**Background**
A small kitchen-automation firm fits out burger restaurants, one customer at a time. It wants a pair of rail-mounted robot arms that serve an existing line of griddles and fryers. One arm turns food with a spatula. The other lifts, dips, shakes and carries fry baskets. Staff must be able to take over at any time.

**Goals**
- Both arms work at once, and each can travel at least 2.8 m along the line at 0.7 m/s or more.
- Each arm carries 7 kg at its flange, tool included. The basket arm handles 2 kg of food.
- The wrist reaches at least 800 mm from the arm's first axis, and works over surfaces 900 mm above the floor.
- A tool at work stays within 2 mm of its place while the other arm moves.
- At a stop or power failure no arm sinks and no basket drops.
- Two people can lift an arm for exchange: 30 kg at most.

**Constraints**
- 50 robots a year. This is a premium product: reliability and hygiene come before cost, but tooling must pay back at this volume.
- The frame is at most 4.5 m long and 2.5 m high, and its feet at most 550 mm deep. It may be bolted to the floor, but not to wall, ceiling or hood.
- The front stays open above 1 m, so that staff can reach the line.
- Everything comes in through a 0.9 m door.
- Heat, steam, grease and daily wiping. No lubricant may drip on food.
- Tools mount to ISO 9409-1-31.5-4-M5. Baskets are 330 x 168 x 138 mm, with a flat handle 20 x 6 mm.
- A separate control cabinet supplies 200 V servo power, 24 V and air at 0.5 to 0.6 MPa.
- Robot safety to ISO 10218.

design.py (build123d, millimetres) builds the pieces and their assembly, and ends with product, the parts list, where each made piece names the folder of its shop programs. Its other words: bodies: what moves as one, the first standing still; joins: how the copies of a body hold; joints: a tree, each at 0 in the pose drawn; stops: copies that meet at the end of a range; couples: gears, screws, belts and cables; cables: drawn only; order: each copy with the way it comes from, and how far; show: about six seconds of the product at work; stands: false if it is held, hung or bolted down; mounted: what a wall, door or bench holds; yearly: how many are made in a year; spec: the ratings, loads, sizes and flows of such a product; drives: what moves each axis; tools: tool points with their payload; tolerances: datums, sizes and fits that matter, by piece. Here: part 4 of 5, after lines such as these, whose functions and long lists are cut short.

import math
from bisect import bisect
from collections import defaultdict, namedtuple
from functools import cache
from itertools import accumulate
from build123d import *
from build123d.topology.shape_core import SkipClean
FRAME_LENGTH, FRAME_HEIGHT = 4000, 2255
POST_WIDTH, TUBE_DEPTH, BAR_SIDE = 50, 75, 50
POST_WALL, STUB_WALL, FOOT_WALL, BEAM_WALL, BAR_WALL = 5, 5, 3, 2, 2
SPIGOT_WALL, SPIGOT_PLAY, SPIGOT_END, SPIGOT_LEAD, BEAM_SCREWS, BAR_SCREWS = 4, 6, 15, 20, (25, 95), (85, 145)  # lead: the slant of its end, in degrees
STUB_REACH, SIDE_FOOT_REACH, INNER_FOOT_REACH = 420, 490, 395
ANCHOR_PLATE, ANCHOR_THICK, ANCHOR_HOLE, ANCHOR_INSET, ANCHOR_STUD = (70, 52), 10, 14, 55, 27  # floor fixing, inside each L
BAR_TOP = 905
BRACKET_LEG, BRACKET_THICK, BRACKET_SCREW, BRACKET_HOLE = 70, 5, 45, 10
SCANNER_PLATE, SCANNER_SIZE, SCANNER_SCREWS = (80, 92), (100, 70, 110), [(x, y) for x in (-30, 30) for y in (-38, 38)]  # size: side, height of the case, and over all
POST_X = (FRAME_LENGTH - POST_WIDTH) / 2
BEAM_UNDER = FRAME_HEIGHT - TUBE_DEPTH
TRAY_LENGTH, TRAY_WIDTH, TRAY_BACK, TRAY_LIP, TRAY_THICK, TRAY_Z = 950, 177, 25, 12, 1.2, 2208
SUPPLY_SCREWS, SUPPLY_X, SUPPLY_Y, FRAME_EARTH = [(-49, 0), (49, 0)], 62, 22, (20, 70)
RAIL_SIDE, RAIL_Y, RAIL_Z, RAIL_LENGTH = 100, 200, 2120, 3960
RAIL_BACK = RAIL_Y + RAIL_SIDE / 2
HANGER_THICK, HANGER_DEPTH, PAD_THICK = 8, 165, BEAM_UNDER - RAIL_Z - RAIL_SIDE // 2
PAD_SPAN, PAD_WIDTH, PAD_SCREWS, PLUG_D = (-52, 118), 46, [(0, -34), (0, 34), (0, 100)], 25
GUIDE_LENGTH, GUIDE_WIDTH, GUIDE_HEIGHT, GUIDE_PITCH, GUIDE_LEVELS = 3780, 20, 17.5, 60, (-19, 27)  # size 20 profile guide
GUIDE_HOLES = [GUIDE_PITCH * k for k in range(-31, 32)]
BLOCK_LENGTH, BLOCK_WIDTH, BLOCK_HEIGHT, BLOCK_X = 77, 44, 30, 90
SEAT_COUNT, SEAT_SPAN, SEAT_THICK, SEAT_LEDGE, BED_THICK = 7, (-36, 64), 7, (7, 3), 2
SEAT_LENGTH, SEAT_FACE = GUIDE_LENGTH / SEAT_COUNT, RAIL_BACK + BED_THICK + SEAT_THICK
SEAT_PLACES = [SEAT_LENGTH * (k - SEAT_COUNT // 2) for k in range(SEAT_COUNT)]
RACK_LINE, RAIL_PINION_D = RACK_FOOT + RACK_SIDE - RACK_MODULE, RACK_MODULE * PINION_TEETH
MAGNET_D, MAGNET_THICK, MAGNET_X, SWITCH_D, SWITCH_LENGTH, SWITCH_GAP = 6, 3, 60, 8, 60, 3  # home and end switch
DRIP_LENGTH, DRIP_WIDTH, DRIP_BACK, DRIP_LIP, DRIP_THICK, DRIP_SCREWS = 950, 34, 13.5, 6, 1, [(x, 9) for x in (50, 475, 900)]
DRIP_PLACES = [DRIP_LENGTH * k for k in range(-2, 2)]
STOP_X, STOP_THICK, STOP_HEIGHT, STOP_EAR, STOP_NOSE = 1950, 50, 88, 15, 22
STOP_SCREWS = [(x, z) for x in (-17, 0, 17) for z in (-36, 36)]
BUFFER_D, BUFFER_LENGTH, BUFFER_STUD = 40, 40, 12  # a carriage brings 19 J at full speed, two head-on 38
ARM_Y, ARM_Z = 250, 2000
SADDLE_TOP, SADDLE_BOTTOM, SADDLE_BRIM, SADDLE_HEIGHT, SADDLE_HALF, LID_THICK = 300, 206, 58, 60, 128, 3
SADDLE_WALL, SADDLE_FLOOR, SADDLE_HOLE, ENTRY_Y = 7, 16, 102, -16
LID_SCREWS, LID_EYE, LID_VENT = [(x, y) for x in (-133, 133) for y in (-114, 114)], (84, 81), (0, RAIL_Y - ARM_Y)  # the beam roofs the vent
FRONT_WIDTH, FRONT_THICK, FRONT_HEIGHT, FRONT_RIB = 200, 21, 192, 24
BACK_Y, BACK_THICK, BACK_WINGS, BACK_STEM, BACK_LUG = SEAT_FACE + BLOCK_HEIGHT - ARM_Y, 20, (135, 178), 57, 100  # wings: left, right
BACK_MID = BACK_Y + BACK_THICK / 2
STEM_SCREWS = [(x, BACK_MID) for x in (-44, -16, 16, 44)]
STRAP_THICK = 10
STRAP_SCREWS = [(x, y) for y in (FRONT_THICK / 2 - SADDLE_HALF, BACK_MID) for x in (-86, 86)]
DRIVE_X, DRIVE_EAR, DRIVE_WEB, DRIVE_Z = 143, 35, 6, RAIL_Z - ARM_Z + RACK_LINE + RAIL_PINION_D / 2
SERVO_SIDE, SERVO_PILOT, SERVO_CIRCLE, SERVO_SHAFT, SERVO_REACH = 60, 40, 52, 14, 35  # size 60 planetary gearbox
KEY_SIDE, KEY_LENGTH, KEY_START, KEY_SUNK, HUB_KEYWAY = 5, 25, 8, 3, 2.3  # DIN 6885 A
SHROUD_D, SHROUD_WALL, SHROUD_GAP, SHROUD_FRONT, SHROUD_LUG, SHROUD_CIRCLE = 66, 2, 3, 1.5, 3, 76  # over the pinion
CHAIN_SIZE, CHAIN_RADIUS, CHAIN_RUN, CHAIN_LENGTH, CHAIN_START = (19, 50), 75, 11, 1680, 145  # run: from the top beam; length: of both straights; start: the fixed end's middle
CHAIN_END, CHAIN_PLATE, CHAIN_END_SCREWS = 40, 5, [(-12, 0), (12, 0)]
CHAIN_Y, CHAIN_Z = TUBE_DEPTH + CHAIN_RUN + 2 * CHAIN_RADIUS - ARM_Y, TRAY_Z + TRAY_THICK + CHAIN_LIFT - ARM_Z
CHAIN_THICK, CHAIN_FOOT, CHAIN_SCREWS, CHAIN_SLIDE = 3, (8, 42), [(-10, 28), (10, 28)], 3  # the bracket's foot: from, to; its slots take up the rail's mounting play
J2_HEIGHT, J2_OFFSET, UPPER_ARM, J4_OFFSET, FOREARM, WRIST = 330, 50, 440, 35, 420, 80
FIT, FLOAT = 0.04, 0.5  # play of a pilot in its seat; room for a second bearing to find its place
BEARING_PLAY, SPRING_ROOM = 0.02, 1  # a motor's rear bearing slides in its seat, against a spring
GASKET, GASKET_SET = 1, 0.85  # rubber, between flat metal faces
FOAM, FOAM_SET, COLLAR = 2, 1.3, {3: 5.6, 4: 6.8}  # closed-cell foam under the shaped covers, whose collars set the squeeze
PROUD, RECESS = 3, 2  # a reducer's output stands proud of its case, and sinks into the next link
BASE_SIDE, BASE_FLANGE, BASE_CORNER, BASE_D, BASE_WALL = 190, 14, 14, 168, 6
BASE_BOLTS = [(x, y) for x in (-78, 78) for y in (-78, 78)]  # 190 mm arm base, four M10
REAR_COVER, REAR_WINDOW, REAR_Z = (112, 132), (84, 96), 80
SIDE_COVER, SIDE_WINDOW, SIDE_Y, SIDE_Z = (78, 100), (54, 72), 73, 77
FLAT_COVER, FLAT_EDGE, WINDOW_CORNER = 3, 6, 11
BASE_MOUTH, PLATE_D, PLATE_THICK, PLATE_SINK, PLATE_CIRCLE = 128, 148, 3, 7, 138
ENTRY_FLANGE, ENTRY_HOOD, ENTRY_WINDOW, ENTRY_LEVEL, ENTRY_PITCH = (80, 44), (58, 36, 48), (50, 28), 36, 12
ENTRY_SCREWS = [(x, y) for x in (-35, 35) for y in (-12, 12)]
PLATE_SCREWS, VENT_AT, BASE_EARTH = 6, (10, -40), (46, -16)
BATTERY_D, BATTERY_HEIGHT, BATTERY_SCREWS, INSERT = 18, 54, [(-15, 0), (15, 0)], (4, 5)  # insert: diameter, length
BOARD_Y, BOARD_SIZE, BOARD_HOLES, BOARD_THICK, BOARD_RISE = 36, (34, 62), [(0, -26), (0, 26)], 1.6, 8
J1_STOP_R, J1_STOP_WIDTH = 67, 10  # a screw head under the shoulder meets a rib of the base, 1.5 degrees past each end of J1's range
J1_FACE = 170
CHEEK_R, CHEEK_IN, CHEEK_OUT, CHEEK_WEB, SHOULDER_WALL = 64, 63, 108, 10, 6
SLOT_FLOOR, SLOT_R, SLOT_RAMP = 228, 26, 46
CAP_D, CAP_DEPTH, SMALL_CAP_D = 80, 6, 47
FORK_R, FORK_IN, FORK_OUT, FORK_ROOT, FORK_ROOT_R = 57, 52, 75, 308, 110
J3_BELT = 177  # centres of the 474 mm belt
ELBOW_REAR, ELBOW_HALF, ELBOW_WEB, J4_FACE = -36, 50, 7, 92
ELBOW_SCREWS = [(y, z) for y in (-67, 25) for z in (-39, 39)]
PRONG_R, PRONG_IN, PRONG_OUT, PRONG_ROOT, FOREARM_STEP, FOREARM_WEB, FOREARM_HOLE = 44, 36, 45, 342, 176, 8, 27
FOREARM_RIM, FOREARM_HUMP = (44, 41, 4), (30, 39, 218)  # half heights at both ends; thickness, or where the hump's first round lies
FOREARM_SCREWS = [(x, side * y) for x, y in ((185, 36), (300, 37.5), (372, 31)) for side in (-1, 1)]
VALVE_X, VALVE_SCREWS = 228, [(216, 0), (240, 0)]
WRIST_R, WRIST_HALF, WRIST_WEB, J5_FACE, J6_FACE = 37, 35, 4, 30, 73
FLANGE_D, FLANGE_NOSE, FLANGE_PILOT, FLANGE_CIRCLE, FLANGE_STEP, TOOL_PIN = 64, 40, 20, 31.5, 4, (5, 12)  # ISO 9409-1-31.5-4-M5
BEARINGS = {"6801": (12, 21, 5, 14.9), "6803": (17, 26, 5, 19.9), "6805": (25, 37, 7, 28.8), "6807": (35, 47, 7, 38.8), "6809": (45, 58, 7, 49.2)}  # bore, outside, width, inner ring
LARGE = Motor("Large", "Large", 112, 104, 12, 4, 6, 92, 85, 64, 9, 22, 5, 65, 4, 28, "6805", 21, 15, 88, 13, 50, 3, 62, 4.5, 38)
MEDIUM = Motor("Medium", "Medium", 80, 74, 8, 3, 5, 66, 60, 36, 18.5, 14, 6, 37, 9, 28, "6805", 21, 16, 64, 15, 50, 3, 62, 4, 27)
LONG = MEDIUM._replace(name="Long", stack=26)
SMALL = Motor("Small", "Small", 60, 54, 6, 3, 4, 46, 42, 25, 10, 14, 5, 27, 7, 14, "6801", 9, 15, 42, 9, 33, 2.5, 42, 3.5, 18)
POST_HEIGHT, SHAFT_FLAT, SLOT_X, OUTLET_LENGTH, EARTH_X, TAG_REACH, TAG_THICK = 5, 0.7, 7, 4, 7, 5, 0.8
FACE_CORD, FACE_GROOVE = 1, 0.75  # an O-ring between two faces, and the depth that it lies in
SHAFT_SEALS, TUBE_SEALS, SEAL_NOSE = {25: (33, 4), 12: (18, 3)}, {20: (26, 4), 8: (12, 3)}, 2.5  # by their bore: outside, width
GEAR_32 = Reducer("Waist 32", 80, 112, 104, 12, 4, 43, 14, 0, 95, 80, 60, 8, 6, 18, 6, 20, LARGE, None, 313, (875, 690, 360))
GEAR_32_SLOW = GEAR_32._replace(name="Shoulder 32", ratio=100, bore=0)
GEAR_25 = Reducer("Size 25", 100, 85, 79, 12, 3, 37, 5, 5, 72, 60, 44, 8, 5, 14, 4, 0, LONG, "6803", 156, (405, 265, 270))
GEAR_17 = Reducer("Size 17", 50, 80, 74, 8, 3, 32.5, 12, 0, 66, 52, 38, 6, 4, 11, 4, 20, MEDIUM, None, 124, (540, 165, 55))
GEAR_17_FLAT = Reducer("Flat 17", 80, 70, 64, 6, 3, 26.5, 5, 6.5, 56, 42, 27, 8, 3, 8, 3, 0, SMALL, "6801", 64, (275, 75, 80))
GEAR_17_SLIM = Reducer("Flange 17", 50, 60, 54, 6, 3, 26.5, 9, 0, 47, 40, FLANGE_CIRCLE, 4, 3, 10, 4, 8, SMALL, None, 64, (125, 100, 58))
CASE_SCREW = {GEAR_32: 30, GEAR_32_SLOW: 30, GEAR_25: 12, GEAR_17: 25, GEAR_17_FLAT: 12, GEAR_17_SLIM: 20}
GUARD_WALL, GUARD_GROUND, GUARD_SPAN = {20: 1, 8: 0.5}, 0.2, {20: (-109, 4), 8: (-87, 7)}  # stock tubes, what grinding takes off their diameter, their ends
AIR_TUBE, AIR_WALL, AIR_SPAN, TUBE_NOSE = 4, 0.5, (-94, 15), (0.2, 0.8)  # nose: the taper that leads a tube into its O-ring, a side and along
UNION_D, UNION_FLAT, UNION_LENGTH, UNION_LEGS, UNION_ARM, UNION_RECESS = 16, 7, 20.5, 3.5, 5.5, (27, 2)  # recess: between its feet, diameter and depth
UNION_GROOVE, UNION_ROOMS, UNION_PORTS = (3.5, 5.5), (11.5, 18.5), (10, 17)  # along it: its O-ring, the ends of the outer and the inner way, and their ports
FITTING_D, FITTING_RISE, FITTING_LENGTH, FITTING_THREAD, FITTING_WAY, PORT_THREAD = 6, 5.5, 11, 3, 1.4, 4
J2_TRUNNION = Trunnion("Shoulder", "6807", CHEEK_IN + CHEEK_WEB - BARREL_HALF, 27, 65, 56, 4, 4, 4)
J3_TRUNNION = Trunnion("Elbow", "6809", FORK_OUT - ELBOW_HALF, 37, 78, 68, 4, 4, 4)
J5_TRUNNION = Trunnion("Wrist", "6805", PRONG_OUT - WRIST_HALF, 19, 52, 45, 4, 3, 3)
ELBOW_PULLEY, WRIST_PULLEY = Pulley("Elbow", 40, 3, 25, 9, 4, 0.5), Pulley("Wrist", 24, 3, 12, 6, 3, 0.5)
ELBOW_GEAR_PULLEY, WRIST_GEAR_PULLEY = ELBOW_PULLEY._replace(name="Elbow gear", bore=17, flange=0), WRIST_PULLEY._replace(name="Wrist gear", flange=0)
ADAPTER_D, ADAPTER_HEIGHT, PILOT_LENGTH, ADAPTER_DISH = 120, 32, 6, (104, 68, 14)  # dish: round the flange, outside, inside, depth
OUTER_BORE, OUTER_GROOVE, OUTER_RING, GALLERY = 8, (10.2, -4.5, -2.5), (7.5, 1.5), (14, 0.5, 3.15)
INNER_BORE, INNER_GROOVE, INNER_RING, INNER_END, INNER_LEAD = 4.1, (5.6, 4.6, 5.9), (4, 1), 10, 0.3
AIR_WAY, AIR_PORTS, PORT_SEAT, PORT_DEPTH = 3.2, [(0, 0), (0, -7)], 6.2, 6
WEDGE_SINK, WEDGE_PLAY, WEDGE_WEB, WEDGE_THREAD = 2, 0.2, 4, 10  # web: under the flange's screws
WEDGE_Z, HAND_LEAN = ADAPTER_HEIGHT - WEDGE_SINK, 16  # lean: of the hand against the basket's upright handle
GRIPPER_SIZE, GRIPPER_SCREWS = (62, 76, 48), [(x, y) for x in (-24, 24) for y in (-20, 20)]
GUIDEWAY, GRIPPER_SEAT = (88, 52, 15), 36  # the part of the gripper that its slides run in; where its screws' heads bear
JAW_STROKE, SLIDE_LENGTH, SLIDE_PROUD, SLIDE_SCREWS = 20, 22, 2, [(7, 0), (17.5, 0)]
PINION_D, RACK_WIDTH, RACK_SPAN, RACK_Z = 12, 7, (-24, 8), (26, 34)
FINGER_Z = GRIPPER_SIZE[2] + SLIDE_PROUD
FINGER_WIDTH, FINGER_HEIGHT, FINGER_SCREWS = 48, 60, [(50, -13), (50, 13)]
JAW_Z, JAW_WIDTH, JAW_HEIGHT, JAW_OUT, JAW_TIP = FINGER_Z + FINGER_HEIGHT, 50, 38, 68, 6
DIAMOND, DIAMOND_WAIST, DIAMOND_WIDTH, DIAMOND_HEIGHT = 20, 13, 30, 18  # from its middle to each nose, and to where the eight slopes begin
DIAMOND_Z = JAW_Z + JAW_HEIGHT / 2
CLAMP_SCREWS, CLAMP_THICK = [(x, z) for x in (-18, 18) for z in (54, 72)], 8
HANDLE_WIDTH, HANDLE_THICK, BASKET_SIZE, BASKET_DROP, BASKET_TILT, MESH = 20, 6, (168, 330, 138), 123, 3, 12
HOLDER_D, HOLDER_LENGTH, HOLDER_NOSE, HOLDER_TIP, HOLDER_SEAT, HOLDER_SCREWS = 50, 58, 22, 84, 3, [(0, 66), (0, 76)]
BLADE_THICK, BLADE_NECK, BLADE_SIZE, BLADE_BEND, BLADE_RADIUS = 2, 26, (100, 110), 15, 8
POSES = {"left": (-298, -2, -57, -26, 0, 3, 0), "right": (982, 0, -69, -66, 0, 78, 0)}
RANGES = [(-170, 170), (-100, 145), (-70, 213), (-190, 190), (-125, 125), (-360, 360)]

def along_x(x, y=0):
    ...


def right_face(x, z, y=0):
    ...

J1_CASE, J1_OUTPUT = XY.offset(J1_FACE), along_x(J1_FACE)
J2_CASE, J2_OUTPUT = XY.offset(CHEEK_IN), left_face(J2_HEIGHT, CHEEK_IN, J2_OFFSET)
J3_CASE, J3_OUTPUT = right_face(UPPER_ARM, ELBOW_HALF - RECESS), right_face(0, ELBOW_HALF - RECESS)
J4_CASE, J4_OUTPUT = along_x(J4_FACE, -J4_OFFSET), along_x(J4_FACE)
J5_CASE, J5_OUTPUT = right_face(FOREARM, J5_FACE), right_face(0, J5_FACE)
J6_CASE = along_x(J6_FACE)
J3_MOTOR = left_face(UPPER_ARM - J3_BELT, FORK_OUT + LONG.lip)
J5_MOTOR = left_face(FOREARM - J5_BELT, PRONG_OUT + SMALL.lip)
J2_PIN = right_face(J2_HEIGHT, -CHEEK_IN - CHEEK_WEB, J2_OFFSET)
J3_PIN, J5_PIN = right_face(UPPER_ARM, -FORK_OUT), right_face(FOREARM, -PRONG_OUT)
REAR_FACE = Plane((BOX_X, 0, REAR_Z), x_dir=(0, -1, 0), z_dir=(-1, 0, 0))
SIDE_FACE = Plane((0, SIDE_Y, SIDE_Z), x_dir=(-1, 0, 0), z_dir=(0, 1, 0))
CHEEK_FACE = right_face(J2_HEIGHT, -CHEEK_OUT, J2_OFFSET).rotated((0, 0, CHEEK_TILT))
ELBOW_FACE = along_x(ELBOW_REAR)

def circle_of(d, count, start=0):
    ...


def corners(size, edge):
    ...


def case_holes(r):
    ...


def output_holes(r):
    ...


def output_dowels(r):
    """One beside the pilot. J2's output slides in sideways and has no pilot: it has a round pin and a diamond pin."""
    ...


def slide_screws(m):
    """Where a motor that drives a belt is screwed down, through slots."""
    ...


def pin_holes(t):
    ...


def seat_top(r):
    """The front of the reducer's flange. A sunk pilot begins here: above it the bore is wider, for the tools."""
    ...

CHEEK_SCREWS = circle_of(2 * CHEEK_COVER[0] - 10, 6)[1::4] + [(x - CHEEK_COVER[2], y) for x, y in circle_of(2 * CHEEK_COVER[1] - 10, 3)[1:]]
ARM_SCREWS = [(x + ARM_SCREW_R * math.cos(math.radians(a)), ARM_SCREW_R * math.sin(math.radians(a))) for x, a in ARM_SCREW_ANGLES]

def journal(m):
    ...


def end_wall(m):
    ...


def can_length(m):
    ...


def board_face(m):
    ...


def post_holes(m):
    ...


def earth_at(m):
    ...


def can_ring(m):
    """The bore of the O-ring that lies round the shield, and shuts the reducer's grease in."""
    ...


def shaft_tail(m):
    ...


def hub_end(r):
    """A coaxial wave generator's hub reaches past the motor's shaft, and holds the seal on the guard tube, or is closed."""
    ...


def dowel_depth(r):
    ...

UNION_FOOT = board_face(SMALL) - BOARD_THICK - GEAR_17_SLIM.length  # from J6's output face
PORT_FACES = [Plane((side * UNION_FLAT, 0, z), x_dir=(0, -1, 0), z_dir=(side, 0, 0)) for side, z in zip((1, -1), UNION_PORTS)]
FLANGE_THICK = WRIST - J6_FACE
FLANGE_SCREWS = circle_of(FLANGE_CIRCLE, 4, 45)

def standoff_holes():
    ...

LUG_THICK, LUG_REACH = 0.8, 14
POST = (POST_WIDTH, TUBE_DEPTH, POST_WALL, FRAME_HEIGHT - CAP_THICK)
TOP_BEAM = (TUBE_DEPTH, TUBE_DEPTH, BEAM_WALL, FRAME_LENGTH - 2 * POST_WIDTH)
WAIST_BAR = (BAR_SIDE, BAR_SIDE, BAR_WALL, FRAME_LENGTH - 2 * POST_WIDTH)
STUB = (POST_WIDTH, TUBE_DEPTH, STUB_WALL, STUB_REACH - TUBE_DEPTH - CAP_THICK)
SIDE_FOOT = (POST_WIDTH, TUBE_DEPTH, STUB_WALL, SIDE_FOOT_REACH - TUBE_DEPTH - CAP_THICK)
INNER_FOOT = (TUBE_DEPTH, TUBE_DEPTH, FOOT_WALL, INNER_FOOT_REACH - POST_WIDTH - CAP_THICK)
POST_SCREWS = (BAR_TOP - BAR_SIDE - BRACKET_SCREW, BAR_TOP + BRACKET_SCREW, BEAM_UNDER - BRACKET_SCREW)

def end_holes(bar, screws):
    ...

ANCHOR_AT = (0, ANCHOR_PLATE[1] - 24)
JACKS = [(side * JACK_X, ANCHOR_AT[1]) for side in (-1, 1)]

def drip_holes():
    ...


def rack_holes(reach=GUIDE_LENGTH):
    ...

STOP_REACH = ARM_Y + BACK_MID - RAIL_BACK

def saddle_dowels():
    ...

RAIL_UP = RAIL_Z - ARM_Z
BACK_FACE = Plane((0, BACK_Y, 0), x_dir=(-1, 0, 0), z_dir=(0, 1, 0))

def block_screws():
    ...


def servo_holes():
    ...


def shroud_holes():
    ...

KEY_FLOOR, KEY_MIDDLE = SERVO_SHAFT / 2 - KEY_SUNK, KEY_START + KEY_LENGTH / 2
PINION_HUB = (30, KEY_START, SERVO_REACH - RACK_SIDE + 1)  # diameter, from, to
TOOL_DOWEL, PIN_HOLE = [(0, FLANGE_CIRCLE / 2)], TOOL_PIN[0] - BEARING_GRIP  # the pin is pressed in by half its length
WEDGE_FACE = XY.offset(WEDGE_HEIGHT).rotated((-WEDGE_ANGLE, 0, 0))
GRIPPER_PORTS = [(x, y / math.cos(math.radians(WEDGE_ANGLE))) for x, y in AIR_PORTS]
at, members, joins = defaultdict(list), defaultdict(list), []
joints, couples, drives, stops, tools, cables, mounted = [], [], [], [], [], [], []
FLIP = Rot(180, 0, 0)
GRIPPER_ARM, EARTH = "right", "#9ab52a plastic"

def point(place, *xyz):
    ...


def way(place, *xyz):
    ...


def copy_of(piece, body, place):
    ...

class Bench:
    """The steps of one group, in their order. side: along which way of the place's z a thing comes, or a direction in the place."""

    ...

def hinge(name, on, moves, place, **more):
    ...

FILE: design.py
def build_motor(m, name, body, place, union=False):
    """Returns the motor's group, and its stator, rotor and shaft. union: it carries the air union behind its encoder."""
    motor, spindle, lid, rotor_body = Bench(f"{name} motor"), Bench(f"{name} spindle"), Bench(f"{name} shield"), f"{name} rotor"
    size, length, behind = m.name, can_length(m), place * Pos(0, 0, -can_length(m))
    can = motor.put(f"{size} can", body, place)
    motor.put(f"Bearing spring {m.bearing}", body, place * Pos(0, 0, 2 - length - SPRING_ROOM), 1, length + 5)
    rear = motor.bearing(m.bearing, rotor_body, body, place * Pos(0, 0, 2 - length), 1, length + 5)
    stator = motor.put(f"{size} stator", body, place, 1, length + OUTLET_LENGTH + 5, ("glue", can))
    shaft = spindle.put(f"{size} shaft", rotor_body, place)
    rotor = spindle.put(f"{size} rotor", rotor_body, place, 1, length + m.nose, ("glue", shaft))
    motor.group(spindle, place, 1, 5 - shaft_tail(m))
    shield = lid.put(f"{m.frame} shield", body, place)
    front = lid.bearing(m.bearing, rotor_body, body, place * Pos(0, 0, -end_wall(m)), -1, 12)
    lid.put(f"Snap ring {BEARINGS[m.bearing][1]}", body, place * Pos(0, 0, -end_wall(m)), -1, 6, ("snap", shield))
    motor.group(lid, place, 1, m.nose + 14)
    motor.put(f"Shaft seal {journal(m)}", body, place * Pos(0, 0, SEAL_NOSE), 1, m.nose + 5, ("press", shield))
    joins.extend([[shield, can, "glue"], [rear[0], shaft, "press"], [front[0], shaft, "press"], [front[1], shield, "press"]])
    motor.put("Earth tag", body, place * Pos(*earth_at(m)[0], -length) * FLIP, 1, 10)
    motor.screws(3, 5, body, place, -length - TAG_THICK, earth_at(m), -1, "Button screw")
    motor.unit([(f"{m.frame} brake", body), (f"{m.frame} brake disc", rotor_body)], behind, -1, 25)
    motor.put(f"{m.frame} magnet ring", rotor_body, behind, -1, 10, ("glue", shaft))
    board, heads = place * Pos(0, 0, board_face(m)) * Rot(0, 180, 0), BOARD_THICK
    motor.put(f"Encoder board {m.board}", body, board, 1, 10)
    if union:
        sealed, foot = Bench("air union"), board * Pos(0, 0, heads)
        sealed.put("Air union", body, foot)
        sealed.put("O-ring {}x{}".format(*OUTER_RING), body, foot * Pos(0, 0, sum(UNION_GROOVE) / 2), -1, UNION_GROOVE[1] + 2)
        motor.group(sealed, foot, 1, 10)
        heads += UNION_LEGS
    motor.screws(m.post_screw, 5 * math.ceil((m.brake_length + POST_HEIGHT + heads + 1.5 * m.post_screw) / 5), body, board, heads, post_holes(m))
    for face in PORT_FACES if union else ():
        motor.put("Air elbow", body, foot * face.location, 1, FITTING_THREAD + 5)
    hinge(rotor_body, body, rotor_body, place)
    lay_motor_leads(m, body, place)
    return motor, stator, rotor, shaft


DOWEL_LENGTH = {GEAR_32: 16, GEAR_32_SLOW: 16, GEAR_25: 14, GEAR_17: 14, GEAR_17_FLAT: 10, GEAR_17_SLIM: 14}
OUTPUT_SCREW = {GEAR_32: 20, GEAR_25: 16, GEAR_17: 16, GEAR_17_FLAT: 10, GEAR_17_SLIM: 10}


def fit_dowels(bench, r, body, place, flexspline):
    """They slide in and are set with retaining compound, so that no press loads the gear's bearing."""
    kinds = zip(("Dowel", "Diamond pin"), output_dowels(r))
    names = bench.step([copy_of(f"{kind} {r.dowel}x{DOWEL_LENGTH[r]}", body, place * Pos(x, y, -dowel_depth(r))) for kind, (x, y) in kinds], place, 1, 22)
    joins.extend([name, flexspline, "glue"] for name in names)


def coaxial_drive(bench, name, r, case_body, output_body, place, clock=0, output=None, union=False):
    """Motor and reducer go into their casting from the output side, and share one ring of screws."""
    motor_place = place * Pos(0, 0, -r.length) * Rot(0, 0, clock)
    motor, stator, rotor, shaft = build_motor(r.motor, name, case_body, motor_place, union)
    motor.put(f"O-ring {can_ring(r.motor)}x{FACE_CORD}", case_body, motor_place * Pos(0, 0, -FACE_GROOVE / 2), 1, r.motor.nose + 5)
    bench.group(motor, place, 1, r.length - board_face(r.motor) + UNION_LENGTH + 10)
    gear = Bench(f"{name} reducer")
    parts = [(f"{r.name} circular spline", case_body, place), (f"{r.name} flexspline", output_body, output or place), (f"{r.name} wave generator", f"{name} rotor", place * Rot(0, 0, clock))]
    parts += [(f"{r.name} tube seal", f"{name} rotor", place * Pos(0, 0, hub_end(r)))] if r.bore else []
    case, flexspline, wave, *_ = gear.step([copy_of(*part) for part in parts])
    gear.put(f"{r.name} lip seal", case_body, place * Pos(0, 0, -PROUD), 1, 10, ("press", case))
    bench.group(gear, place, 1, r.length + 10)
    joins.append([wave, shaft, "glue"])  # the flat drives it; retaining compound takes its thrust and seals the seat
    bench.screws(r.screw, CASE_SCREW[r], case_body, place, seat_top(r), case_holes(r))
    return [stator, rotor], flexspline, wave, motor_place


def belt_reducer(bench, name, r, case_body, output_body, place, output):
    gear, shaft_body = Bench(f"{name} reducer"), f"{name} input"
    case, flexspline, wave = gear.step([copy_of(f"{r.name} circular spline", case_body, place), copy_of(f"{r.name} flexspline", output_body, output), copy_of(f"{r.name} wave generator", shaft_body, place)])
    back = gear.bearing(r.input, shaft_body, case_body, place * Pos(0, 0, -r.length), -1, 20)
    front = gear.bearing(r.input, shaft_body, output_body, place * Pos(0, 0, -FLOAT - BEARINGS[r.input][2]), 1, 10)
    joins.extend([[back[0], wave, "press"], [back[1], case, "press"], [front[0], wave, "press"]])
    gear.put(f"{r.name} lip seal", case_body, place * Pos(0, 0, -PROUD), 1, 10, ("press", case))
    fit_dowels(gear, r, output_body, output, flexspline)
    bench.group(gear, place, -1, r.length + 15)
    bench.screws(r.screw, CASE_SCREW[r], case_body, place, r.tail - r.length, case_holes(r), -1)
    hinge(shaft_body, case_body, shaft_body, place)
    return flexspline, wave


def fit_trunnion(bench, t, fork_body, link_body, place, link):
    width = BEARINGS[t.bearing][2]
    inner, outer = bench.bearing(t.bearing, fork_body, link_body, place * Pos(0, 0, -t.length - width), 1, t.length + 45)
    pin = bench.put(f"{t.name} trunnion", fork_body, place, 1, t.length + 45)
    bench.screws(t.screw, 12 if t.screw == 4 else 10, fork_body, place, t.lip, pin_holes(t))
    bench.put(f"{t.name} cable bush", fork_body, place, 1, t.length + 45, ("press", pin))
    joins.extend([[outer, link, "press"], [inner, pin, "glue"]])


def belt_drive(bench, name, r, pulleys, body, gear_place, motor_place):
    m, (flanged, plain) = r.motor, pulleys
    motor, stator, rotor, _ = build_motor(m, name, body, motor_place)
    bench.group(motor, motor_place, 1, 10 - board_face(m))
    bench.screws(m.screw, 12 if m is LONG else 10, body, motor_place, 0, slide_screws(m))
    middle = 1.5 + plain.width / 2
    belt_plane = motor_place * Pos(0, 0, r.tail + r.lip - m.lip + middle)
    driver = bench.pulley(flanged, f"{name} rotor", belt_plane, 1)
    driven = bench.pulley(plain, f"{name} input", gear_place * Pos(0, 0, -r.length - middle), -1)
    couples.append({"follows": f"{name} rotor", "drive": f"{name} input", "between": [driver, driven], "belt": bench.belt(f"{flanged.name} belt", body, belt_plane)})
    return [stator, rotor]


def link_frames(side):
    x, j1, j2, j3, j4, j5, j6 = POSES[side]
    base = Pos(x, ARM_Y, ARM_Z) * Rot(0, 0, 90) * FLIP
    shoulder = base * Rot(0, 0, j1) * Plane((0, 0, 0), x_dir=(0, 0, 1), z_dir=(0, 1, 0)).location
    upper = shoulder * Pos(J2_HEIGHT, J2_OFFSET) * Rot(0, 0, j2)
    elbow = upper * Pos(UPPER_ARM, 0) * Rot(0, 0, 90 - j3)
    forearm = elbow * Pos(0, -J4_OFFSET) * Rot(j4, 0, 0)
    wrist = forearm * Pos(FOREARM, 0) * Rot(0, 0, -j5)
    return base, shoulder, upper, elbow, forearm, wrist, wrist * Rot(j6, 0, 0)


# Rated and peak torque in N m: the lesser of motor x ratio x efficiency (0.7) and the short-cup gear's limits for average and for repeated peak torque.
# Speed in degrees a second: the gear's highest input speed in grease (4800 rpm in size 32, 5600 in 25, 7300 in 17).
RATINGS = [(117, 213, 360), (147, 233, 288), (75, 110, 336), (21, 34, 550), (18, 29, 545), (9, 23, 876)]
PLATE_PLACE, BOARD_PLACE = Pos(0, 0, PLATE_SINK - GASKET_SET - PLATE_THICK), Pos(0, BOARD_Y, BOARD_RISE) * Rot(0, 0, 90)


def entry_frame(side):
    """The hood opens toward the other arm."""
    return link_frames(side)[0] * PLATE_PLACE * Pos(ENTRY_Y, 0) * (Rot(0, 180, 0) if side == "left" else FLIP)


def build_connector_plate(side, body, on):
    """Returns its group, and where the earth lead enters its terminal."""
    panel, inside = Bench(f"{side} connector plate"), on * Pos(0, 0, PLATE_THICK)
    panel.put("Connector plate", body, on)
    panel.step([copy_of("Standoff", body, inside * Pos(x, y)) for x, y in standoff_holes()], on, 1, 10)
    panel.screws(3, 6, body, on, 0, standoff_holes(), -1, "Button screw")
    panel.put("Base board", body, inside * BOARD_PLACE, 1, 10)
    panel.screws(3, 5, body, inside, BOARD_RISE + BOARD_THICK, standoff_holes())
    panel.put("Vent", body, inside * Pos(*VENT_AT), 1, 10)
    terminal = panel.earth(body, inside * Pos(*BASE_EARTH) * Rot(0, 0, 180), PLATE_THICK)
    panel.put("Cable entry", body, entry_frame(side), 1, 10)
    panel.screws(3, 8, body, entry_frame(side), 4, ENTRY_SCREWS)
    return panel, terminal


def build_battery_cover(side, body, on):
    lid, inside = Bench(f"{side} battery cover"), on * FLIP
    cover = lid.put("Battery cover", body, on)
    inserts = lid.step([copy_of("Insert M3x5", body, inside * Pos(x, y)) for x, y in BATTERY_SCREWS], inside, 1, 8)
    joins.extend([insert, cover, "press"] for insert in inserts)
    lid.put("Battery", body, inside, 1, 12)
    lid.screws(3, 6, body, inside, 2, BATTERY_SCREWS, kind="Button screw")
    return lid

def build_arm(side):
    B, S, U, E, F, W, T = frames = link_frames(side)
    b, s, u, e, f, w, t = bodies = [f"{side} {link}" for link in ("carriage", "shoulder", "upper arm", "elbow", "forearm", "wrist", "flange")]
    name = [f"{side} J{k}" for k in range(1, 7)]
    arm, motors = Bench(f"{side} arm"), {}

    def axis(k, place, r, by, flexspline, wave, sign):
        now = POSES[side][k + 1]
        hinge(name[k], bodies[k], bodies[k + 1], place, range=[limit - now for limit in RANGES[k]])
        couples.append({"follows": f"{name[k]} {'input' if r.input else 'rotor'}", "drive": name[k], "ratio": sign * r.ratio, "between": [wave, flexspline], "unit": True})
        drives.append({"joint": name[k], "by": by, "rated": RATINGS[k][0], "peak": RATINGS[k][1], "speed": RATINGS[k][2], "brake": True})

    def guard(r, body, place, flexspline):
        start, end = GUARD_SPAN[r.bore]
        tube_name = arm.put(f"Guard tube {r.bore}", body, place, 1, 5 - start, ("glue", flexspline))
        for mouth in (Pos(0, 0, start) * FLIP, Pos(0, 0, end)) if r is not GEAR_17_SLIM else ():
            arm.put("Tube bush", body, place * mouth, 1, 6, ("press", tube_name))
        fit_dowels(arm, r, body, place, flexspline)

    # Base and J1
    arm.put("Base", b, B)
    place = S * J1_OUTPUT.location
    by, flexspline, wave, motors[1] = coaxial_drive(arm, name[0], GEAR_32, b, s, B * J1_CASE.location, -90, place)
    guard(GEAR_32, s, place, flexspline)
    axis(0, place, GEAR_32, by, flexspline, wave, -1)
    panel, terminal = build_connector_plate(side, b, B * PLATE_PLACE)
    arm.put("Plate gasket", b, B * Pos(0, 0, PLATE_SINK - GASKET), -1, 15)
    arm.group(panel, B, -1, 70)
    arm.screws(4, 10, b, B * PLATE_PLACE, 0, circle_of(PLATE_CIRCLE, PLATE_SCREWS), -1, "Button screw")
    neck = Bench(f"{side} neck")
    shoulder = neck.put("Shoulder", s, S)
    neck.screws(6, 10, s, place, -RECESS, [(J1_STOP_R, 0)], -1)
    arm.group(neck, S, (1, 0, 0), 20)
    arm.screws(6, OUTPUT_SCREW[GEAR_32], s, place, CHEEK_WEB, output_holes(GEAR_32))
    arm.put(f"Sealing cap {CAP_D}", s, place * Pos(0, 0, SLOT_FLOOR - J1_FACE - 1.5), 1, 10, ("press", shoulder))

    # Upper arm and J2: the case turns with the upper arm, the output stands with the shoulder
    barrel, place = Bench(f"{side} barrel"), S * J2_OUTPUT.location
    upper_arm = barrel.put("Upper arm", u, U)
    by, flexspline, wave, motors[2] = coaxial_drive(barrel, name[1], GEAR_32_SLOW, u, s, U * J2_CASE.location, 90, place)
    arm.group(barrel, U, (1, 0, 0), 220)
    fit_dowels(arm, GEAR_32_SLOW, s, place, flexspline)
    arm.screws(6, OUTPUT_SCREW[GEAR_32], s, place, CHEEK_WEB, output_holes(GEAR_32))
    arm.put("Cheek cap", s, S, 1, 12, ("glue", shoulder))
    fit_trunnion(arm, J2_TRUNNION, s, u, S * J2_PIN.location, upper_arm)
    axis(1, place, GEAR_32_SLOW, by, flexspline, wave, 1)

    # Elbow and J3
    elbow, place = arm.put("Elbow", e, E, tuple(way(E.inverse() * U, 1, 0, 0)), 190), U * J3_CASE.location
    flexspline, wave = belt_reducer(arm, name[2], GEAR_25, u, e, place, E * J3_OUTPUT.location)
    arm.screws(5, OUTPUT_SCREW[GEAR_25], e, E * J3_OUTPUT.location, ELBOW_WEB, output_holes(GEAR_25))
    fit_trunnion(arm, J3_TRUNNION, u, e, U * J3_PIN.location, elbow)
    motors[3] = U * J3_MOTOR.location
    by = belt_drive(arm, name[2], GEAR_25, (ELBOW_PULLEY, ELBOW_GEAR_PULLEY), u, place, motors[3])
    axis(2, place, GEAR_25, by, flexspline, wave, -1)

    # Forearm and J4
    place = E * J4_CASE.location
    by, flexspline, wave, motors[4] = coaxial_drive(arm, name[3], GEAR_17, e, f, place, 90)
    guard(GEAR_17, f, place, flexspline)
    forearm = arm.put("Forearm", f, F, (1, 0, 0), 20)
    arm.screws(4, OUTPUT_SCREW[GEAR_17], f, place, FOREARM_WEB, output_holes(GEAR_17))
    arm.put(f"Sealing cap {SMALL_CAP_D}", f, F * along_x(PRONG_ROOT).location, 1, 130, ("press", forearm))
    if side == GRIPPER_ARM:
        arm.put("Valve", f, F * Pos(VALVE_X, 0, PRONG_OUT - 8), -1, 90)
        arm.screws(3, 12, f, F, PRONG_OUT, VALVE_SCREWS)
    axis(3, place, GEAR_17, by, flexspline, wave, -1)

    # Wrist and J5
    wrist, place = arm.put("Wrist", w, W, tuple(way(W.inverse() * F, 1, 0, 0)), 100), F * J5_CASE.location
    flexspline, wave = belt_reducer(arm, name[4], GEAR_17_FLAT, f, w, place, W * J5_OUTPUT.location)
    arm.screws(3, OUTPUT_SCREW[GEAR_17_FLAT], w, W * J5_OUTPUT.location, WRIST_WEB, output_holes(GEAR_17_FLAT))
    fit_trunnion(arm, J5_TRUNNION, f, w, F * J5_PIN.location, wrist)
    motors[5] = F * J5_MOTOR.location
    by = belt_drive(arm, name[4], GEAR_17_FLAT, (WRIST_PULLEY, WRIST_GEAR_PULLEY), f, place, motors[5])
    axis(4, place, GEAR_17_FLAT, by, flexspline, wave, -1)

    # Flange and J6
    place = W * J6_CASE.location
    by, flexspline, wave, motors[6] = coaxial_drive(arm, name[5], GEAR_17_SLIM, w, t, place, union=side == GRIPPER_ARM)
    guard(GEAR_17_SLIM, t, place, flexspline)
    if side == GRIPPER_ARM:
        arm.put("Air tube", w, place, 1, 12 - AIR_SPAN[0], ("glue", "Air union-1"))
    flange = arm.put("Tool flange", t, place, 1, 20)
    arm.screws(3, OUTPUT_SCREW[GEAR_17_SLIM], t, place, FLANGE_THICK - 3.2, output_holes(GEAR_17_SLIM))
    axis(5, place, GEAR_17_SLIM, by, flexspline, wave, -1)
    tools.append({"on": flange, "at": point(T, WRIST, 0, 0), "payload_kg": 7})

    # The harness is drawn in and plugged; then the covers
    lay_harness(arm, side, frames, bodies, motors, terminal)
    arm.cover("Rear cover", "Rear gasket", b, B * REAR_FACE.location, 4, 10, FLAT_COVER, corners(REAR_COVER, FLAT_EDGE), "Button screw", gap=GASKET_SET)
    place = B * SIDE_FACE.location
    arm.put("Battery gasket", b, place, 1, 25)
    arm.group(build_battery_cover(side, b, place * Pos(0, 0, FOAM_SET)), place, 1, 30)
    arm.screws(4, 10, b, place, FOAM_SET + FLAT_COVER, corners(SIDE_COVER, FLAT_EDGE), kind="Button screw")
    arm.cover("Cheek cover", "Cheek gasket", s, S * CHEEK_FACE.location, 3, 10, 3, CHEEK_SCREWS)
    left, right = U * Pos(0, 0, FORK_OUT), U * Pos(0, 0, -FORK_OUT) * FLIP
    arm.cover("Left arm cover", "Arm gasket", u, left, 4, 16, 8, ARM_SCREWS)
    arm.cover("Right arm cover", "Arm gasket", u, right, 4, 16, 8, [(x, -y) for x, y in ARM_SCREWS], seal_place=U * Pos(0, 0, -FORK_OUT - FOAM))
    arm.put("Elbow gasket", e, E * ELBOW_FACE.location * Pos(0, 0, -FOAM), -1, 25)
    arm.put("Elbow cover", e, E, (-1, 0, 0), 30)
    arm.screws(4, 16, e, E * ELBOW_FACE.location, -FOAM_SET - 8, ELBOW_SCREWS, -1)
    for turned in (Rot(), FLIP):
        arm.cover("Forearm cover", "Forearm gasket", f, F * turned * Pos(0, 0, PRONG_OUT), 3, 10, FOREARM_RIM[2] - 1, FOREARM_SCREWS)
    return arm


def tool_frame(side):
    return link_frames(side)[-1] * Plane((WRIST, 0, 0), x_dir=(0, 0, 1), z_dir=(1, 0, 0)).location


def pinned(piece, body, T):
    """A tool's foot with its pin pressed in, as a group."""
    foot = Bench(piece.lower())
    name = foot.put(piece, body, T)
    foot.put("Dowel {}x{}".format(*TOOL_PIN), body, T * Pos(*TOOL_DOWEL[0], -TOOL_PIN[1] / 2), -1, 10, ("press", name))
    return foot


def fit_spatula(bench):
    T, body = tool_frame("left"), "left flange"
    bench.group(pinned("Spatula holder", body, T), T, 1, 10)
    bench.screws(5, 16, body, T, 10, FLANGE_SCREWS)
    place = T * Plane((0, -HOLDER_SEAT, 0), x_dir=(0, 0, 1), z_dir=(0, -1, 0)).location
    bench.put("Spatula", body, place, 1, 20)
    bench.screws(4, 10, body, place, BLADE_THICK, [(z, x) for x, z in HOLDER_SCREWS], kind="Button screw")


def hand_frame():
    return tool_frame(GRIPPER_ARM) * Pos(0, 0, WEDGE_Z) * WEDGE_FACE.location


def fit_gripper(bench):
    T, on, body = tool_frame(GRIPPER_ARM), hand_frame(), "right flange"
    foot, port_ring = pinned("Gripper adapter", body, T), "O-ring {}x{}".format(*INNER_RING)
    for ring, (_, start, end) in ((INNER_RING, INNER_GROOVE), (OUTER_RING, OUTER_GROOVE)):
        foot.put("O-ring {}x{}".format(*ring), body, T * Pos(0, 0, (start + end) / 2), -1, PILOT_LENGTH + end + 2)
    foot.step([copy_of(port_ring, body, T * Pos(x, y, WEDGE_Z - FACE_GROOVE / 2)) for x, y in AIR_PORTS], T, 1, 5)
    foot.put("Gripper wedge", body, T * Pos(0, 0, WEDGE_Z), 1, 10)
    bench.group(foot, T, 1, 20)
    bench.screws(5, 40, body, T, WEDGE_Z + WEDGE_WEB, FLANGE_SCREWS, travel=60)
    bench.step([copy_of(port_ring, body, on * Pos(x, y, -FACE_GROOVE / 2)) for x, y in GRIPPER_PORTS], on, 1, 5)
    sides = {"jaw": Rot(), "second jaw": Rot(0, 0, 180)}
    case, pinion, *slides = bench.step([copy_of("Gripper body", body, on), copy_of("Gripper pinion", "gripper pinion", on), *[copy_of("Gripper slide", jaw, on * turned) for jaw, turned in sides.items()]], on, 1, 10)
    bench.screws(5, 45, body, on, GRIPPER_SEAT, GRIPPER_SCREWS, travel=60)
    for (jaw, turned), slide in zip(sides.items(), slides):
        bench.put("Finger", jaw, on * turned * Pos(0, 0, FINGER_Z), 1, 10)
        bench.screws(5, 25, jaw, on * turned, FINGER_Z + 16, SLIDE_SCREWS)
        joints.append({"name": jaw, "type": "slide", "on": body, "moves": jaw, "at": point(on, 0, 0, GRIPPER_SIZE[2] - 7), "axis": way(on * turned, 1, 0, 0), "range": [0, JAW_STROKE]})
        stops.append({"joint": jaw, "at": JAW_STROKE, "between": [slide, case]})
    for jaw, turned in sides.items():
        bench.put(jaw.capitalize(), jaw, on * turned * Pos(0, 0, JAW_Z), 1, 10)
        bench.screws(5, 30, jaw, on * turned, JAW_Z + 20, FINGER_SCREWS)
    hinge("gripper pinion", body, "gripper pinion", on)
    roll = -math.pi * PINION_D / 360
    couples.append({"follows": "gripper pinion", "drive": "jaw", "ratio": 1 / roll, "between": [pinion, slides[0]], "unit": True})
    couples.append({"follows": "second jaw", "drive": "gripper pinion", "ratio": roll, "between": [slides[1], pinion], "unit": True})
    drives.append({"joint": "jaw", "by": [case, slides[0]], "rated": 250, "peak": 300, "speed": 100})  # at 0.5 and 0.6 MPa

    load, plumb = Bench("basket"), on * Pos(0, 0, DIAMOND_Z) * Rot(HAND_LEAN, 0, 0)
    load.put("Basket", "basket", plumb)
    diamond = load.put("Diamond", "basket", plumb, (0, 1, 0), 30)
    clamp = plumb * Plane((0, -DIAMOND_WIDTH / 2 - HANDLE_THICK, 0), x_dir=(1, 0, 0), z_dir=(0, -1, 0)).location
    load.put("Handle clamp", "basket", clamp, 1, 12)
    load.screws(5, 25, "basket", clamp, CLAMP_THICK, CLAMP_SCREWS)
    bench.group(load, plumb, 1, 50, aside={name: way(on * turned, JAW_STROKE, 0, 0) for jaw, turned in sides.items() for name in members[jaw]})
    joints.append({"name": "basket", "type": "slide", "on": body, "moves": "basket", "at": point(plumb, 0, 0, 0), "axis": way(plumb, 0, 0, 1), "range": [0, 50], "after": {"jaw": JAW_STROKE}, "comes_out": True, "holds_by": ["Jaw-1", diamond]})


def along_frame(x, y, z, along, up=1):
    """For a tube that lies along the frame, with its +y wall up or down."""
    return Plane((x, y, z), x_dir=(0, along * up, 0), z_dir=(along, 0, 0)).location


FRAME_INSIDE, BEAM_Z = FRAME_LENGTH / 2 - POST_WIDTH, FRAME_HEIGHT - TUBE_DEPTH / 2
BARS = {"Beam": (TOP_BEAM, BEAM_SCREWS, BEAM_Z, 1), "Bar": (WAIST_BAR, BAR_SCREWS, BAR_TOP - BAR_SIDE / 2, -1)}  # tube, screws, height, and the side of their heads


def weld(bench, piece, place, direction, *others):
    return bench.put(piece, "frame", place, tuple(way(place.inverse(), *direction)), 90, ("weld", *others))


def build_side_frame(side):
    """TIG welded, ground flush and brushed. Returns its group, and the places of its anchor plates."""
    bench, plates = Bench(f"side frame at {side * POST_X:g}"), []
    x, edge, middle, inward = side * POST_X, side * FRAME_INSIDE, TUBE_DEPTH / 2, (-side, 0, 0)
    on_y = lambda z: Plane((x, TUBE_DEPTH, z), x_dir=(1, 0, 0), z_dir=(0, 1, 0)).location
    post = bench.put("Post", "frame", Pos(x, middle, 0) * Rot(0, 0, 180 * (side > 0)))
    weld(bench, "Narrow cap", Pos(x, middle, POST[3]), (0, 0, 1), post)
    stub = weld(bench, "Stub", on_y(BEAM_Z), (0, 1, 0), post)
    side_foot = weld(bench, "Side foot", on_y(middle), (0, 1, 0), post)
    inner_foot = weld(bench, "Inner foot", along_frame(edge, middle, middle, -side), inward, post)
    weld(bench, "Narrow cap", on_y(BEAM_Z) * Pos(0, 0, STUB[3]), (0, 1, 0), stub)
    weld(bench, "Narrow cap", on_y(middle) * Pos(0, 0, SIDE_FOOT[3]), (0, 1, 0), side_foot)
    weld(bench, "Wide cap", along_frame(edge - side * INNER_FOOT[3], middle, middle, -side), inward, inner_foot)
    for name, (bar, _, z, up) in BARS.items():
        weld(bench, f"{name} spigot", along_frame(edge, bar[0] / 2, z + up * SPIGOT_PLAY / 2, -side, up), inward, post)
    for foot, root, out in ((side_foot, (edge, SIDE_FOOT_REACH - ANCHOR_INSET, 0), inward), (inner_foot, (side * (FRAME_LENGTH / 2 - INNER_FOOT_REACH + ANCHOR_INSET), TUBE_DEPTH, 0), (0, 1, 0))):
        plates.append(Plane(root, x_dir=Vector(out).cross(Vector(0, 0, 1)), z_dir=(0, 0, 1)).location)
        mounted.append(weld(bench, "Anchor plate", plates[-1], out, foot))
    corners_of_post = [("Wide", (edge, middle, TUBE_DEPTH), inward, 1, inner_foot)]
    corners_of_post += [("Narrow", (x, TUBE_DEPTH, z), (0, 1, 0), up, tube_name) for z, up, tube_name in ((BEAM_UNDER, -1, stub), (TUBE_DEPTH, 1, side_foot))]
    for size, corner, out, up, other in corners_of_post:
        weld(bench, f"{size} bracket", Plane(corner, x_dir=out, z_dir=Vector(out).cross(Vector(0, 0, up))).location, (Vector(out) + Vector(0, 0, up)).normalized(), post, other)
    return bench, plates


def fixed_end(side):
    return Pos(side * CHAIN_START, TUBE_DEPTH + CHAIN_RUN, TRAY_Z + TRAY_THICK)


def weld_brackets(bench, name, bar, *faces):
    """Flush with both ends of a bar. faces: height, and whether it looks up (1) or down (-1)."""
    for side in (-1, 1):
        for z, up in faces:
            leg = (-side, 0, 0) if side * up > 0 else (0, 0, up)
            place = Plane((side * FRAME_INSIDE, BARS[name][0][0] / 2, z), x_dir=leg, z_dir=(0, 1, 0)).location
            weld(bench, f"{name} bracket", place, (0, 0, up), bar)


def build_frame(bench):
    (left, left_plates), (right, right_plates), top, waist = build_side_frame(-1), build_side_frame(1), Bench("top beam"), Bench("waist bar")
    places = {name: along_frame(-FRAME_INSIDE, bar[0] / 2, z, 1, up) for name, (bar, _, z, up) in BARS.items()}
    beam, slide = top.put("Top beam", "frame", places["Beam"]), BAR_SCREWS[-1] + 2 * SPIGOT_END
    for x in (-2 * TRAY_LENGTH - 2, -TRAY_LENGTH - 1, 1, TRAY_LENGTH + 2):
        weld(top, "Chain tray", along_frame(x, TUBE_DEPTH, TRAY_Z, 1), (0, 1, 0), beam)
    weld_brackets(top, "Beam", beam, (BEAM_UNDER, -1))
    weld_brackets(waist, "Bar", waist.put("Waist bar", "frame", places["Bar"]), (BAR_TOP, 1), (BAR_TOP - BAR_SIDE, -1))
    under = Pos(0, BAR_SIDE / 2, BAR_TOP - BAR_SIDE - BRACKET_THICK)
    weld(waist, "Scanner plate", under, (0, 0, -1), "Waist bar-1")
    waist.put("Safety scanner", "frame", under, -1, 20)
    waist.screws(5, 12, "frame", under, BRACKET_THICK, SCANNER_SCREWS)
    bench.group(left, Location(), 0, 0)
    bench.group(top, places["Beam"], 1, slide)
    bench.group(waist, places["Bar"], 1, slide)
    bench.group(right, places["Beam"], 1, slide)
    for name, (bar, screws, _, _) in BARS.items():
        bench.screws(8, 10, "frame", places[name] * Plane.ZX.location, bar[1] / 2, [(z, 0) for z in end_holes(bar, screws)], kind="Button screw")
    for side in (-1, 1):
        wall = Plane((side * FRAME_INSIDE, TUBE_DEPTH / 2, 0), x_dir=(0, 0, 1), z_dir=(-side, 0, 0)).location
        bench.screws(8, 10, "frame", wall, BRACKET_THICK, [(z, 0) for z in POST_SCREWS], kind="Button screw")
    for place in left_plates + right_plates:
        bench.screws(10, 16, "frame", place, 16, JACKS, kind="Set screw")
        mounted.append(bench.put("Floor anchor", "frame", place * Pos(*ANCHOR_AT), 1, 20))
        bench.put("Nut M12", "frame", place * Pos(*ANCHOR_AT, bench.washers(12, "frame", place, ANCHOR_THICK, [ANCHOR_AT], travel=25)), 1, 25)
    for side in (-1, 1):
        place = Plane((side * SUPPLY_X, TUBE_DEPTH + SUPPLY_Y, TRAY_Z + TRAY_THICK), x_dir=(1, 0, 0), z_dir=(0, 0, 1)).location
        bench.put("Supply socket", "frame", place, 1, 50)
        bench.screws(4, 10, "frame", place, 4, SUPPLY_SCREWS)
        bench.nuts(4, "frame", place, -TRAY_THICK, SUPPLY_SCREWS, -1)
        bench.put("Chain end", "frame", fixed_end(side), 1, 30)
        bench.screws(4, 6, "frame", fixed_end(side), -TRAY_THICK, CHAIN_END_SCREWS, -1, "Button screw")
        x, y = side * FRAME_EARTH[0], FRAME_EARTH[1]
        terminal = bench.earth("frame", place * Pos(x, y) * Rot(0, 0, -90), TRAY_THICK)
        lay(3, EARTH, [("frame", point(place, x, *p)) for p in ((16, 8), (26, 8), (y - LUG_REACH - 10, 2))] + [("frame", terminal)])


def carriage_frame(side):
    return Pos(POSES[side][0], ARM_Y, ARM_Z)


def servo_frame(side):
    return carriage_frame(side) * Plane((DRIVE_X, BACK_Y + DRIVE_WEB, DRIVE_Z), x_dir=(1, 0, 0), z_dir=(0, -1, 0)).location


def switch_frame(side):
    return carriage_frame(side) * BACK_FACE.location * Pos(0, RAIL_UP, SWITCH_GAP - BLOCK_HEIGHT)


def build_rail_drive(side, rack):
    """The back plate with its geared servo, which goes in with the pinion on."""
    plate, servo, body, turning = Bench(f"{side} back plate"), Bench(f"{side} rail servo"), f"{side} carriage", f"{side} pinion"
    place, (_, start, end) = servo_frame(side), PINION_HUB
    by = servo.step([copy_of("Rail servo", body, place), copy_of("Rail servo shaft", turning, place)])
    servo.put("Parallel key", turning, place, (0, 1, 0), 10)
    pinion = servo.put("Rail pinion", turning, place, 1, SERVO_REACH, ("glue", by[1]))
    servo.put("Set screw M5x6", turning, place * Pos(0, KEY_FLOOR + KEY_SIDE + 6, (start + end) / 2) * Rot(-90, 0, 0), 1, 14)
    plate.put("Back plate", body, carriage_frame(side) * BACK_FACE.location)
    plate.group(servo, place, -1, SERVO_REACH + BACK_THICK)
    plate.screws(5, 14, body, place, DRIVE_WEB, servo_holes())
    plate.put("Pinion guard", body, place * Pos(0, 0, DRIVE_WEB), 1, SERVO_REACH)
    plate.screws(3, 8, body, place, DRIVE_WEB + SHROUD_LUG, shroud_holes(), travel=SERVO_REACH + 8)
    plate.put("Home switch", body, switch_frame(side), 1, SWITCH_LENGTH)
    plate.put("Switch nut", body, switch_frame(side) * Pos(0, 0, BLOCK_HEIGHT + BACK_THICK - SWITCH_GAP), 1, 20)
    hinge(turning, body, turning, place)
    couples.append({"follows": turning, "drive": f"{side} rail", "ratio": -360 / (math.pi * RAIL_PINION_D), "between": [pinion, rack], "unit": True})
    drives.append({"joint": f"{side} rail", "by": by, "rated": 450, "peak": 1300, "speed": 800, "brake": True})  # 1.27 N m x 7 x 0.92 on a radius of 18; 3000 rpm
    return plate


def build_saddle(side):
    """The lid is turned so that its eye lies toward the other arm."""
    tub, body, C = Bench(f"{side} saddle"), f"{side} carriage", carriage_frame(side)
    saddle, top, inward = tub.put("Saddle", body, C), SADDLE_HEIGHT + LID_THICK, 1 if side == "left" else -1
    vented = Bench(f"{side} saddle lid")
    lid = vented.put("Saddle lid", body, C * (Pos(0, 0, SADDLE_HEIGHT) if inward > 0 else Pos(0, 0, top) * Rot(0, 180, 0)))
    vented.put("Vent", body, C * Pos(*LID_VENT, SADDLE_HEIGHT) * FLIP, 1, 10)
    tub.group(vented, C, (0, 1, 0), 80)
    tub.screws(4, 10, body, C, top, LID_SCREWS, kind="Button screw")
    tub.put("Cable grommet", body, C * Pos(inward * LID_EYE[0], LID_EYE[1], top), 1, 10, ("press", lid))
    dowels = tub.step([copy_of("Dowel 8x24", body, C * Pos(x, y, -12)) for x, y in saddle_dowels()], C, -1, 16)
    joins.extend([dowel, saddle, "press"] for dowel in dowels)
    return tub


def build_trough():
    """TIG welded tight at its seams and ends, and tried with water. It holds 0.4 litres with the rail's sag, and is wiped out when the guides are greased."""
    trough, place = Bench("drip trough"), lambda x: along_frame(x, RAIL_BACK, RAIL_Z - RAIL_SIDE / 2, 1)
    trays = [trough.put("Drip tray", "frame", place(DRIP_PLACES[0]))]
    for x in DRIP_PLACES[1:]:
        trays.append(trough.put("Drip tray", "frame", place(x), 1, 10, ("weld", trays[-1])))
    trough.put("Drip tray end", "frame", place(DRIP_PLACES[0] - DRIP_THICK), -1, 10, ("weld", trays[0]))
    trough.put("Drip tray end", "frame", place(DRIP_PLACES[-1] + DRIP_LENGTH), 1, 10, ("weld", trays[-1]))
    return trough

def build_rail():
    rail = Bench("rail")
    back = lambda x, z=0: Plane((x, RAIL_BACK, RAIL_Z + z), x_dir=(-1, 0, 0), z_dir=(0, 1, 0)).location
    on_seat = lambda x, z=0: back(x, z) * Pos(0, 0, SEAT_FACE - RAIL_BACK)
    beam = rail.put("Rail beam", "frame", Plane((-RAIL_LENGTH / 2, RAIL_Y, RAIL_Z), x_dir=(0, 0, -1), z_dir=(1, 0, 0)).location)
    for side in (-1, 1):
        hanger = rail.put("Rail hanger", "frame", along_frame(side * (RAIL_LENGTH + HANGER_THICK) / 2 - HANGER_THICK / 2, RAIL_Y, RAIL_Z, 1), side, 20, ("weld", beam))
        rail.put("Hanger pad", "frame", Pos(side * POST_X, RAIL_Y, BEAM_UNDER - PAD_THICK), 1, 20, ("weld", hanger, beam))
    bed, *_ = rail.step([copy_of("Seat bed", "frame", back(0))], in_place="poured")
    seats = rail.step([copy_of("Guide seat", "frame", back(x) * Pos(0, 0, BED_THICK)) for x in SEAT_PLACES], back(0), 1, 20)
    joins.extend([name, bed, "glue"] for name in [beam, *seats])
    for side, name in ((-1, seats[0]), (1, seats[-1])):
        rail.put("Home magnet", "frame", on_seat(side * (SEAT_PLACES[-1] + MAGNET_X)) * Pos(0, 0, -MAGNET_THICK), 1, 10, ("glue", name))
    rail.group(build_trough(), back(0), 1, 20)
    rail.screws(4, 8, "frame", back(0), DRIP_THICK, drip_holes(), kind="Button screw", travel=20, then=[0, 20, 20])
    rack = rail.put("Rack", "frame", on_seat(0), 1, 20)
    rail.screws(4, 16, "frame", on_seat(0), 9, rack_holes())
    for z in GUIDE_LEVELS:
        guide = Bench(f"guide at {z}")
        places = [(side, POSES[side][0] + x) for side in POSES for x in (-BLOCK_X, BLOCK_X)]
        _, *blocks = guide.step([copy_of("Guide", "frame", on_seat(0, z)), *[copy_of("Guide block", f"{side} carriage", on_seat(x, z)) for side, x in places]])
        rail.group(guide, back(0), 1, 40)
        covered = [x for x in GUIDE_HOLES if any(abs(x - middle) < BLOCK_X / 2 for _, middle in places)]
        rail.screws(5, 25, "frame", on_seat(0, z), 9, [(-x, 0) for x in GUIDE_HOLES if x not in covered])
        rail.screws(5, 25, "frame", on_seat(0, z), 9, [(-x, 0) for x in covered], aside={name: [BLOCK_X, 0, 0] for name in blocks})
    between = None
    ends, gap = [STOP_X - STOP_THICK / 2 - BUFFER_LENGTH - wing for wing in BACK_WINGS], sum(BACK_WINGS) + BUFFER_LENGTH
    for k, (side, out) in enumerate(zip(POSES, (-1, 1))):
        body, C, x, other = f"{side} carriage", carriage_frame(side), POSES[side][0], list(POSES)[1 - k]
        place = Plane((out * STOP_X, RAIL_BACK, RAIL_Z), x_dir=(0, 0, out), z_dir=(-out, 0, 0)).location
        rail.put("End stop", "frame", place, (0, 1, 0), 20)
        rail.screws(5, 20, "frame", back(out * STOP_X), STOP_EAR, STOP_SCREWS)
        buffer = rail.put("Buffer", "frame", place * Pos(0, STOP_REACH, STOP_THICK / 2), 1, BUFFER_STUD + 2)
        rail.group(build_rail_drive(side, rack), back(x), 1, 60)
        rail.screws(5, 16, body, C * BACK_FACE.location, 10, block_screws())
        between = between or rail.put("Buffer", body, C * Pos(BACK_WINGS[1], BACK_MID, RAIL_UP) * Rot(0, 90, 0), 1, BUFFER_STUD + 2)
        rail.group(build_saddle(side), C, -1, 200)
        rail.screws(8, 25, body, C, 8.5, STEM_SCREWS, -1)
        rail.put("Strap", body, C * Pos(0, 0, FRONT_HEIGHT), 1, 20)
        rail.screws(6, 16, body, C, FRONT_HEIGHT + 3.5, STRAP_SCREWS)
        near, far = out * ends[k] - x, -out * (ends[1 - k] - gap) - x
        joints.append({"name": f"{side} rail", "type": "slide", "on": "frame", "moves": body, "at": point(on_seat(x), 0, 0, 15), "axis": [1, 0, 0], "range": sorted([near, far]), "after": {f"{other} rail": -out * ends[1 - k] - POSES[other][0]}})
        stops.extend([{"joint": f"{side} rail", "at": near, "between": [f"Back plate-{k + 1}", buffer]}, {"joint": f"{side} rail", "at": far, "between": ["Back plate-2", between]}])
    return rail


def build_robot():
    robot = Bench("robot")
    build_frame(robot)
    robot.group(build_rail(), Location(), -1, 150)
    for side in (-1, 1):
        stub = Pos(side * POST_X, RAIL_Y, BEAM_UNDER)
        heads = robot.washers(8, "frame", stub, STUB_WALL, PAD_SCREWS, travel=TUBE_DEPTH)
        robot.screws(8, 18, "frame", stub, heads, PAD_SCREWS, travel=TUBE_DEPTH + 18)
        for x, y in PAD_SCREWS:
            robot.put("Hole plug", "frame", stub * Pos(x, y, TUBE_DEPTH), 1, 10, ("press", f"Stub-{1 + (side > 0)}"))
    for side in POSES:
        body, C = f"{side} carriage", carriage_frame(side)
        strap = C * Pos(0, 0, FRONT_HEIGHT + STRAP_THICK)
        driver, end = Bench(f"{side} chain bracket"), C * Pos(0, CHAIN_Y, CHAIN_Z)
        driver.put("Chain bracket", body, strap)
        driver.put("Chain end", body, end, -1, 20)
        driver.screws(4, 8, body, end, CHAIN_SIZE[1] + CHAIN_THICK, CHAIN_END_SCREWS, kind="Button screw")
        robot.group(driver, strap, 1, 70)
        robot.screws(5, 12, body, strap, CHAIN_THICK, CHAIN_SCREWS)
        robot.group(build_arm(side), C, -1, ENTRY_HOOD[2] + 10)
        for x, y in BASE_BOLTS:
            robot.screws(10, 35, body, C, 1 - BASE_FLANGE, [(x, y)], -1, then=[2 * x, 2 * y, 0])
        lay_trunk(side)
    fit_spatula(robot)
    fit_gripper(robot)
    return robot.steps


# ---------------------------------------------------------------- cables, all
# Inside the arm the ETFE cores lie loose in open, greased sleeves, so that they wind round each other at a joint and are not themselves twisted.
BLACK, GREY, BLUE = "black rubber", "grey plastic", "blue plastic"
AXIS_MOTORS = dict(enumerate((LARGE, LARGE, LONG, MEDIUM, SMALL, SMALL), 1))
ALONG_Y, ALONG_Z = Rot(0, 0, 90), Rot(0, -90, 0)
UNION_PLACE = J6_CASE.location * Pos(0, 0, UNION_FOOT) * Rot(0, 180, 0)
SOCKET_PLACE = Pos(-78, 0, 62) * Plane((0, 0, 0), x_dir=(0, -1, 0), z_dir=(-1, 0, 0)).location
# Each motor's flying leads end in two plugs behind a cover. By axis: the link that they lie in, and the places of motor plug and encoder plug, x toward the motor.
PLUG_PLACES = {
    1: (0, Pos(-80, 0, 108) * ALONG_Y, Pos(-80, 0, 95) * ALONG_Y * Rot(0, 0, 180)),
    2: (1, CHEEK_FACE.location * Pos(-52, 20, -20), CHEEK_FACE.location * Pos(-68, -16, -23)),
    3: (2, Pos(235, -27, -30), Pos(238, 24, -30)),
    4: (3, Pos(-42, 4, 0) * ALONG_Z, Pos(-44, -11, 0) * ALONG_Z),
    5: (4, Pos(258, -18, -24), Pos(262, 16, -24)),
    6: (4, Pos(352, -14, -55), Pos(352, 14, -55)),
}
# The opening that each pair goes in through, and the share of the way from its middle that they are then tucked aside.
PLUG_WAYS = {1: (REAR_FACE, 0), 2: (CHEEK_FACE, 0.7), 3: (right_face(UPPER_ARM - J3_BELT, 0), 0.7), 4: (ELBOW_FACE.reverse(), 0), 5: (right_face(260, 0), 0.5), 6: (right_face(352, 0), 0)}
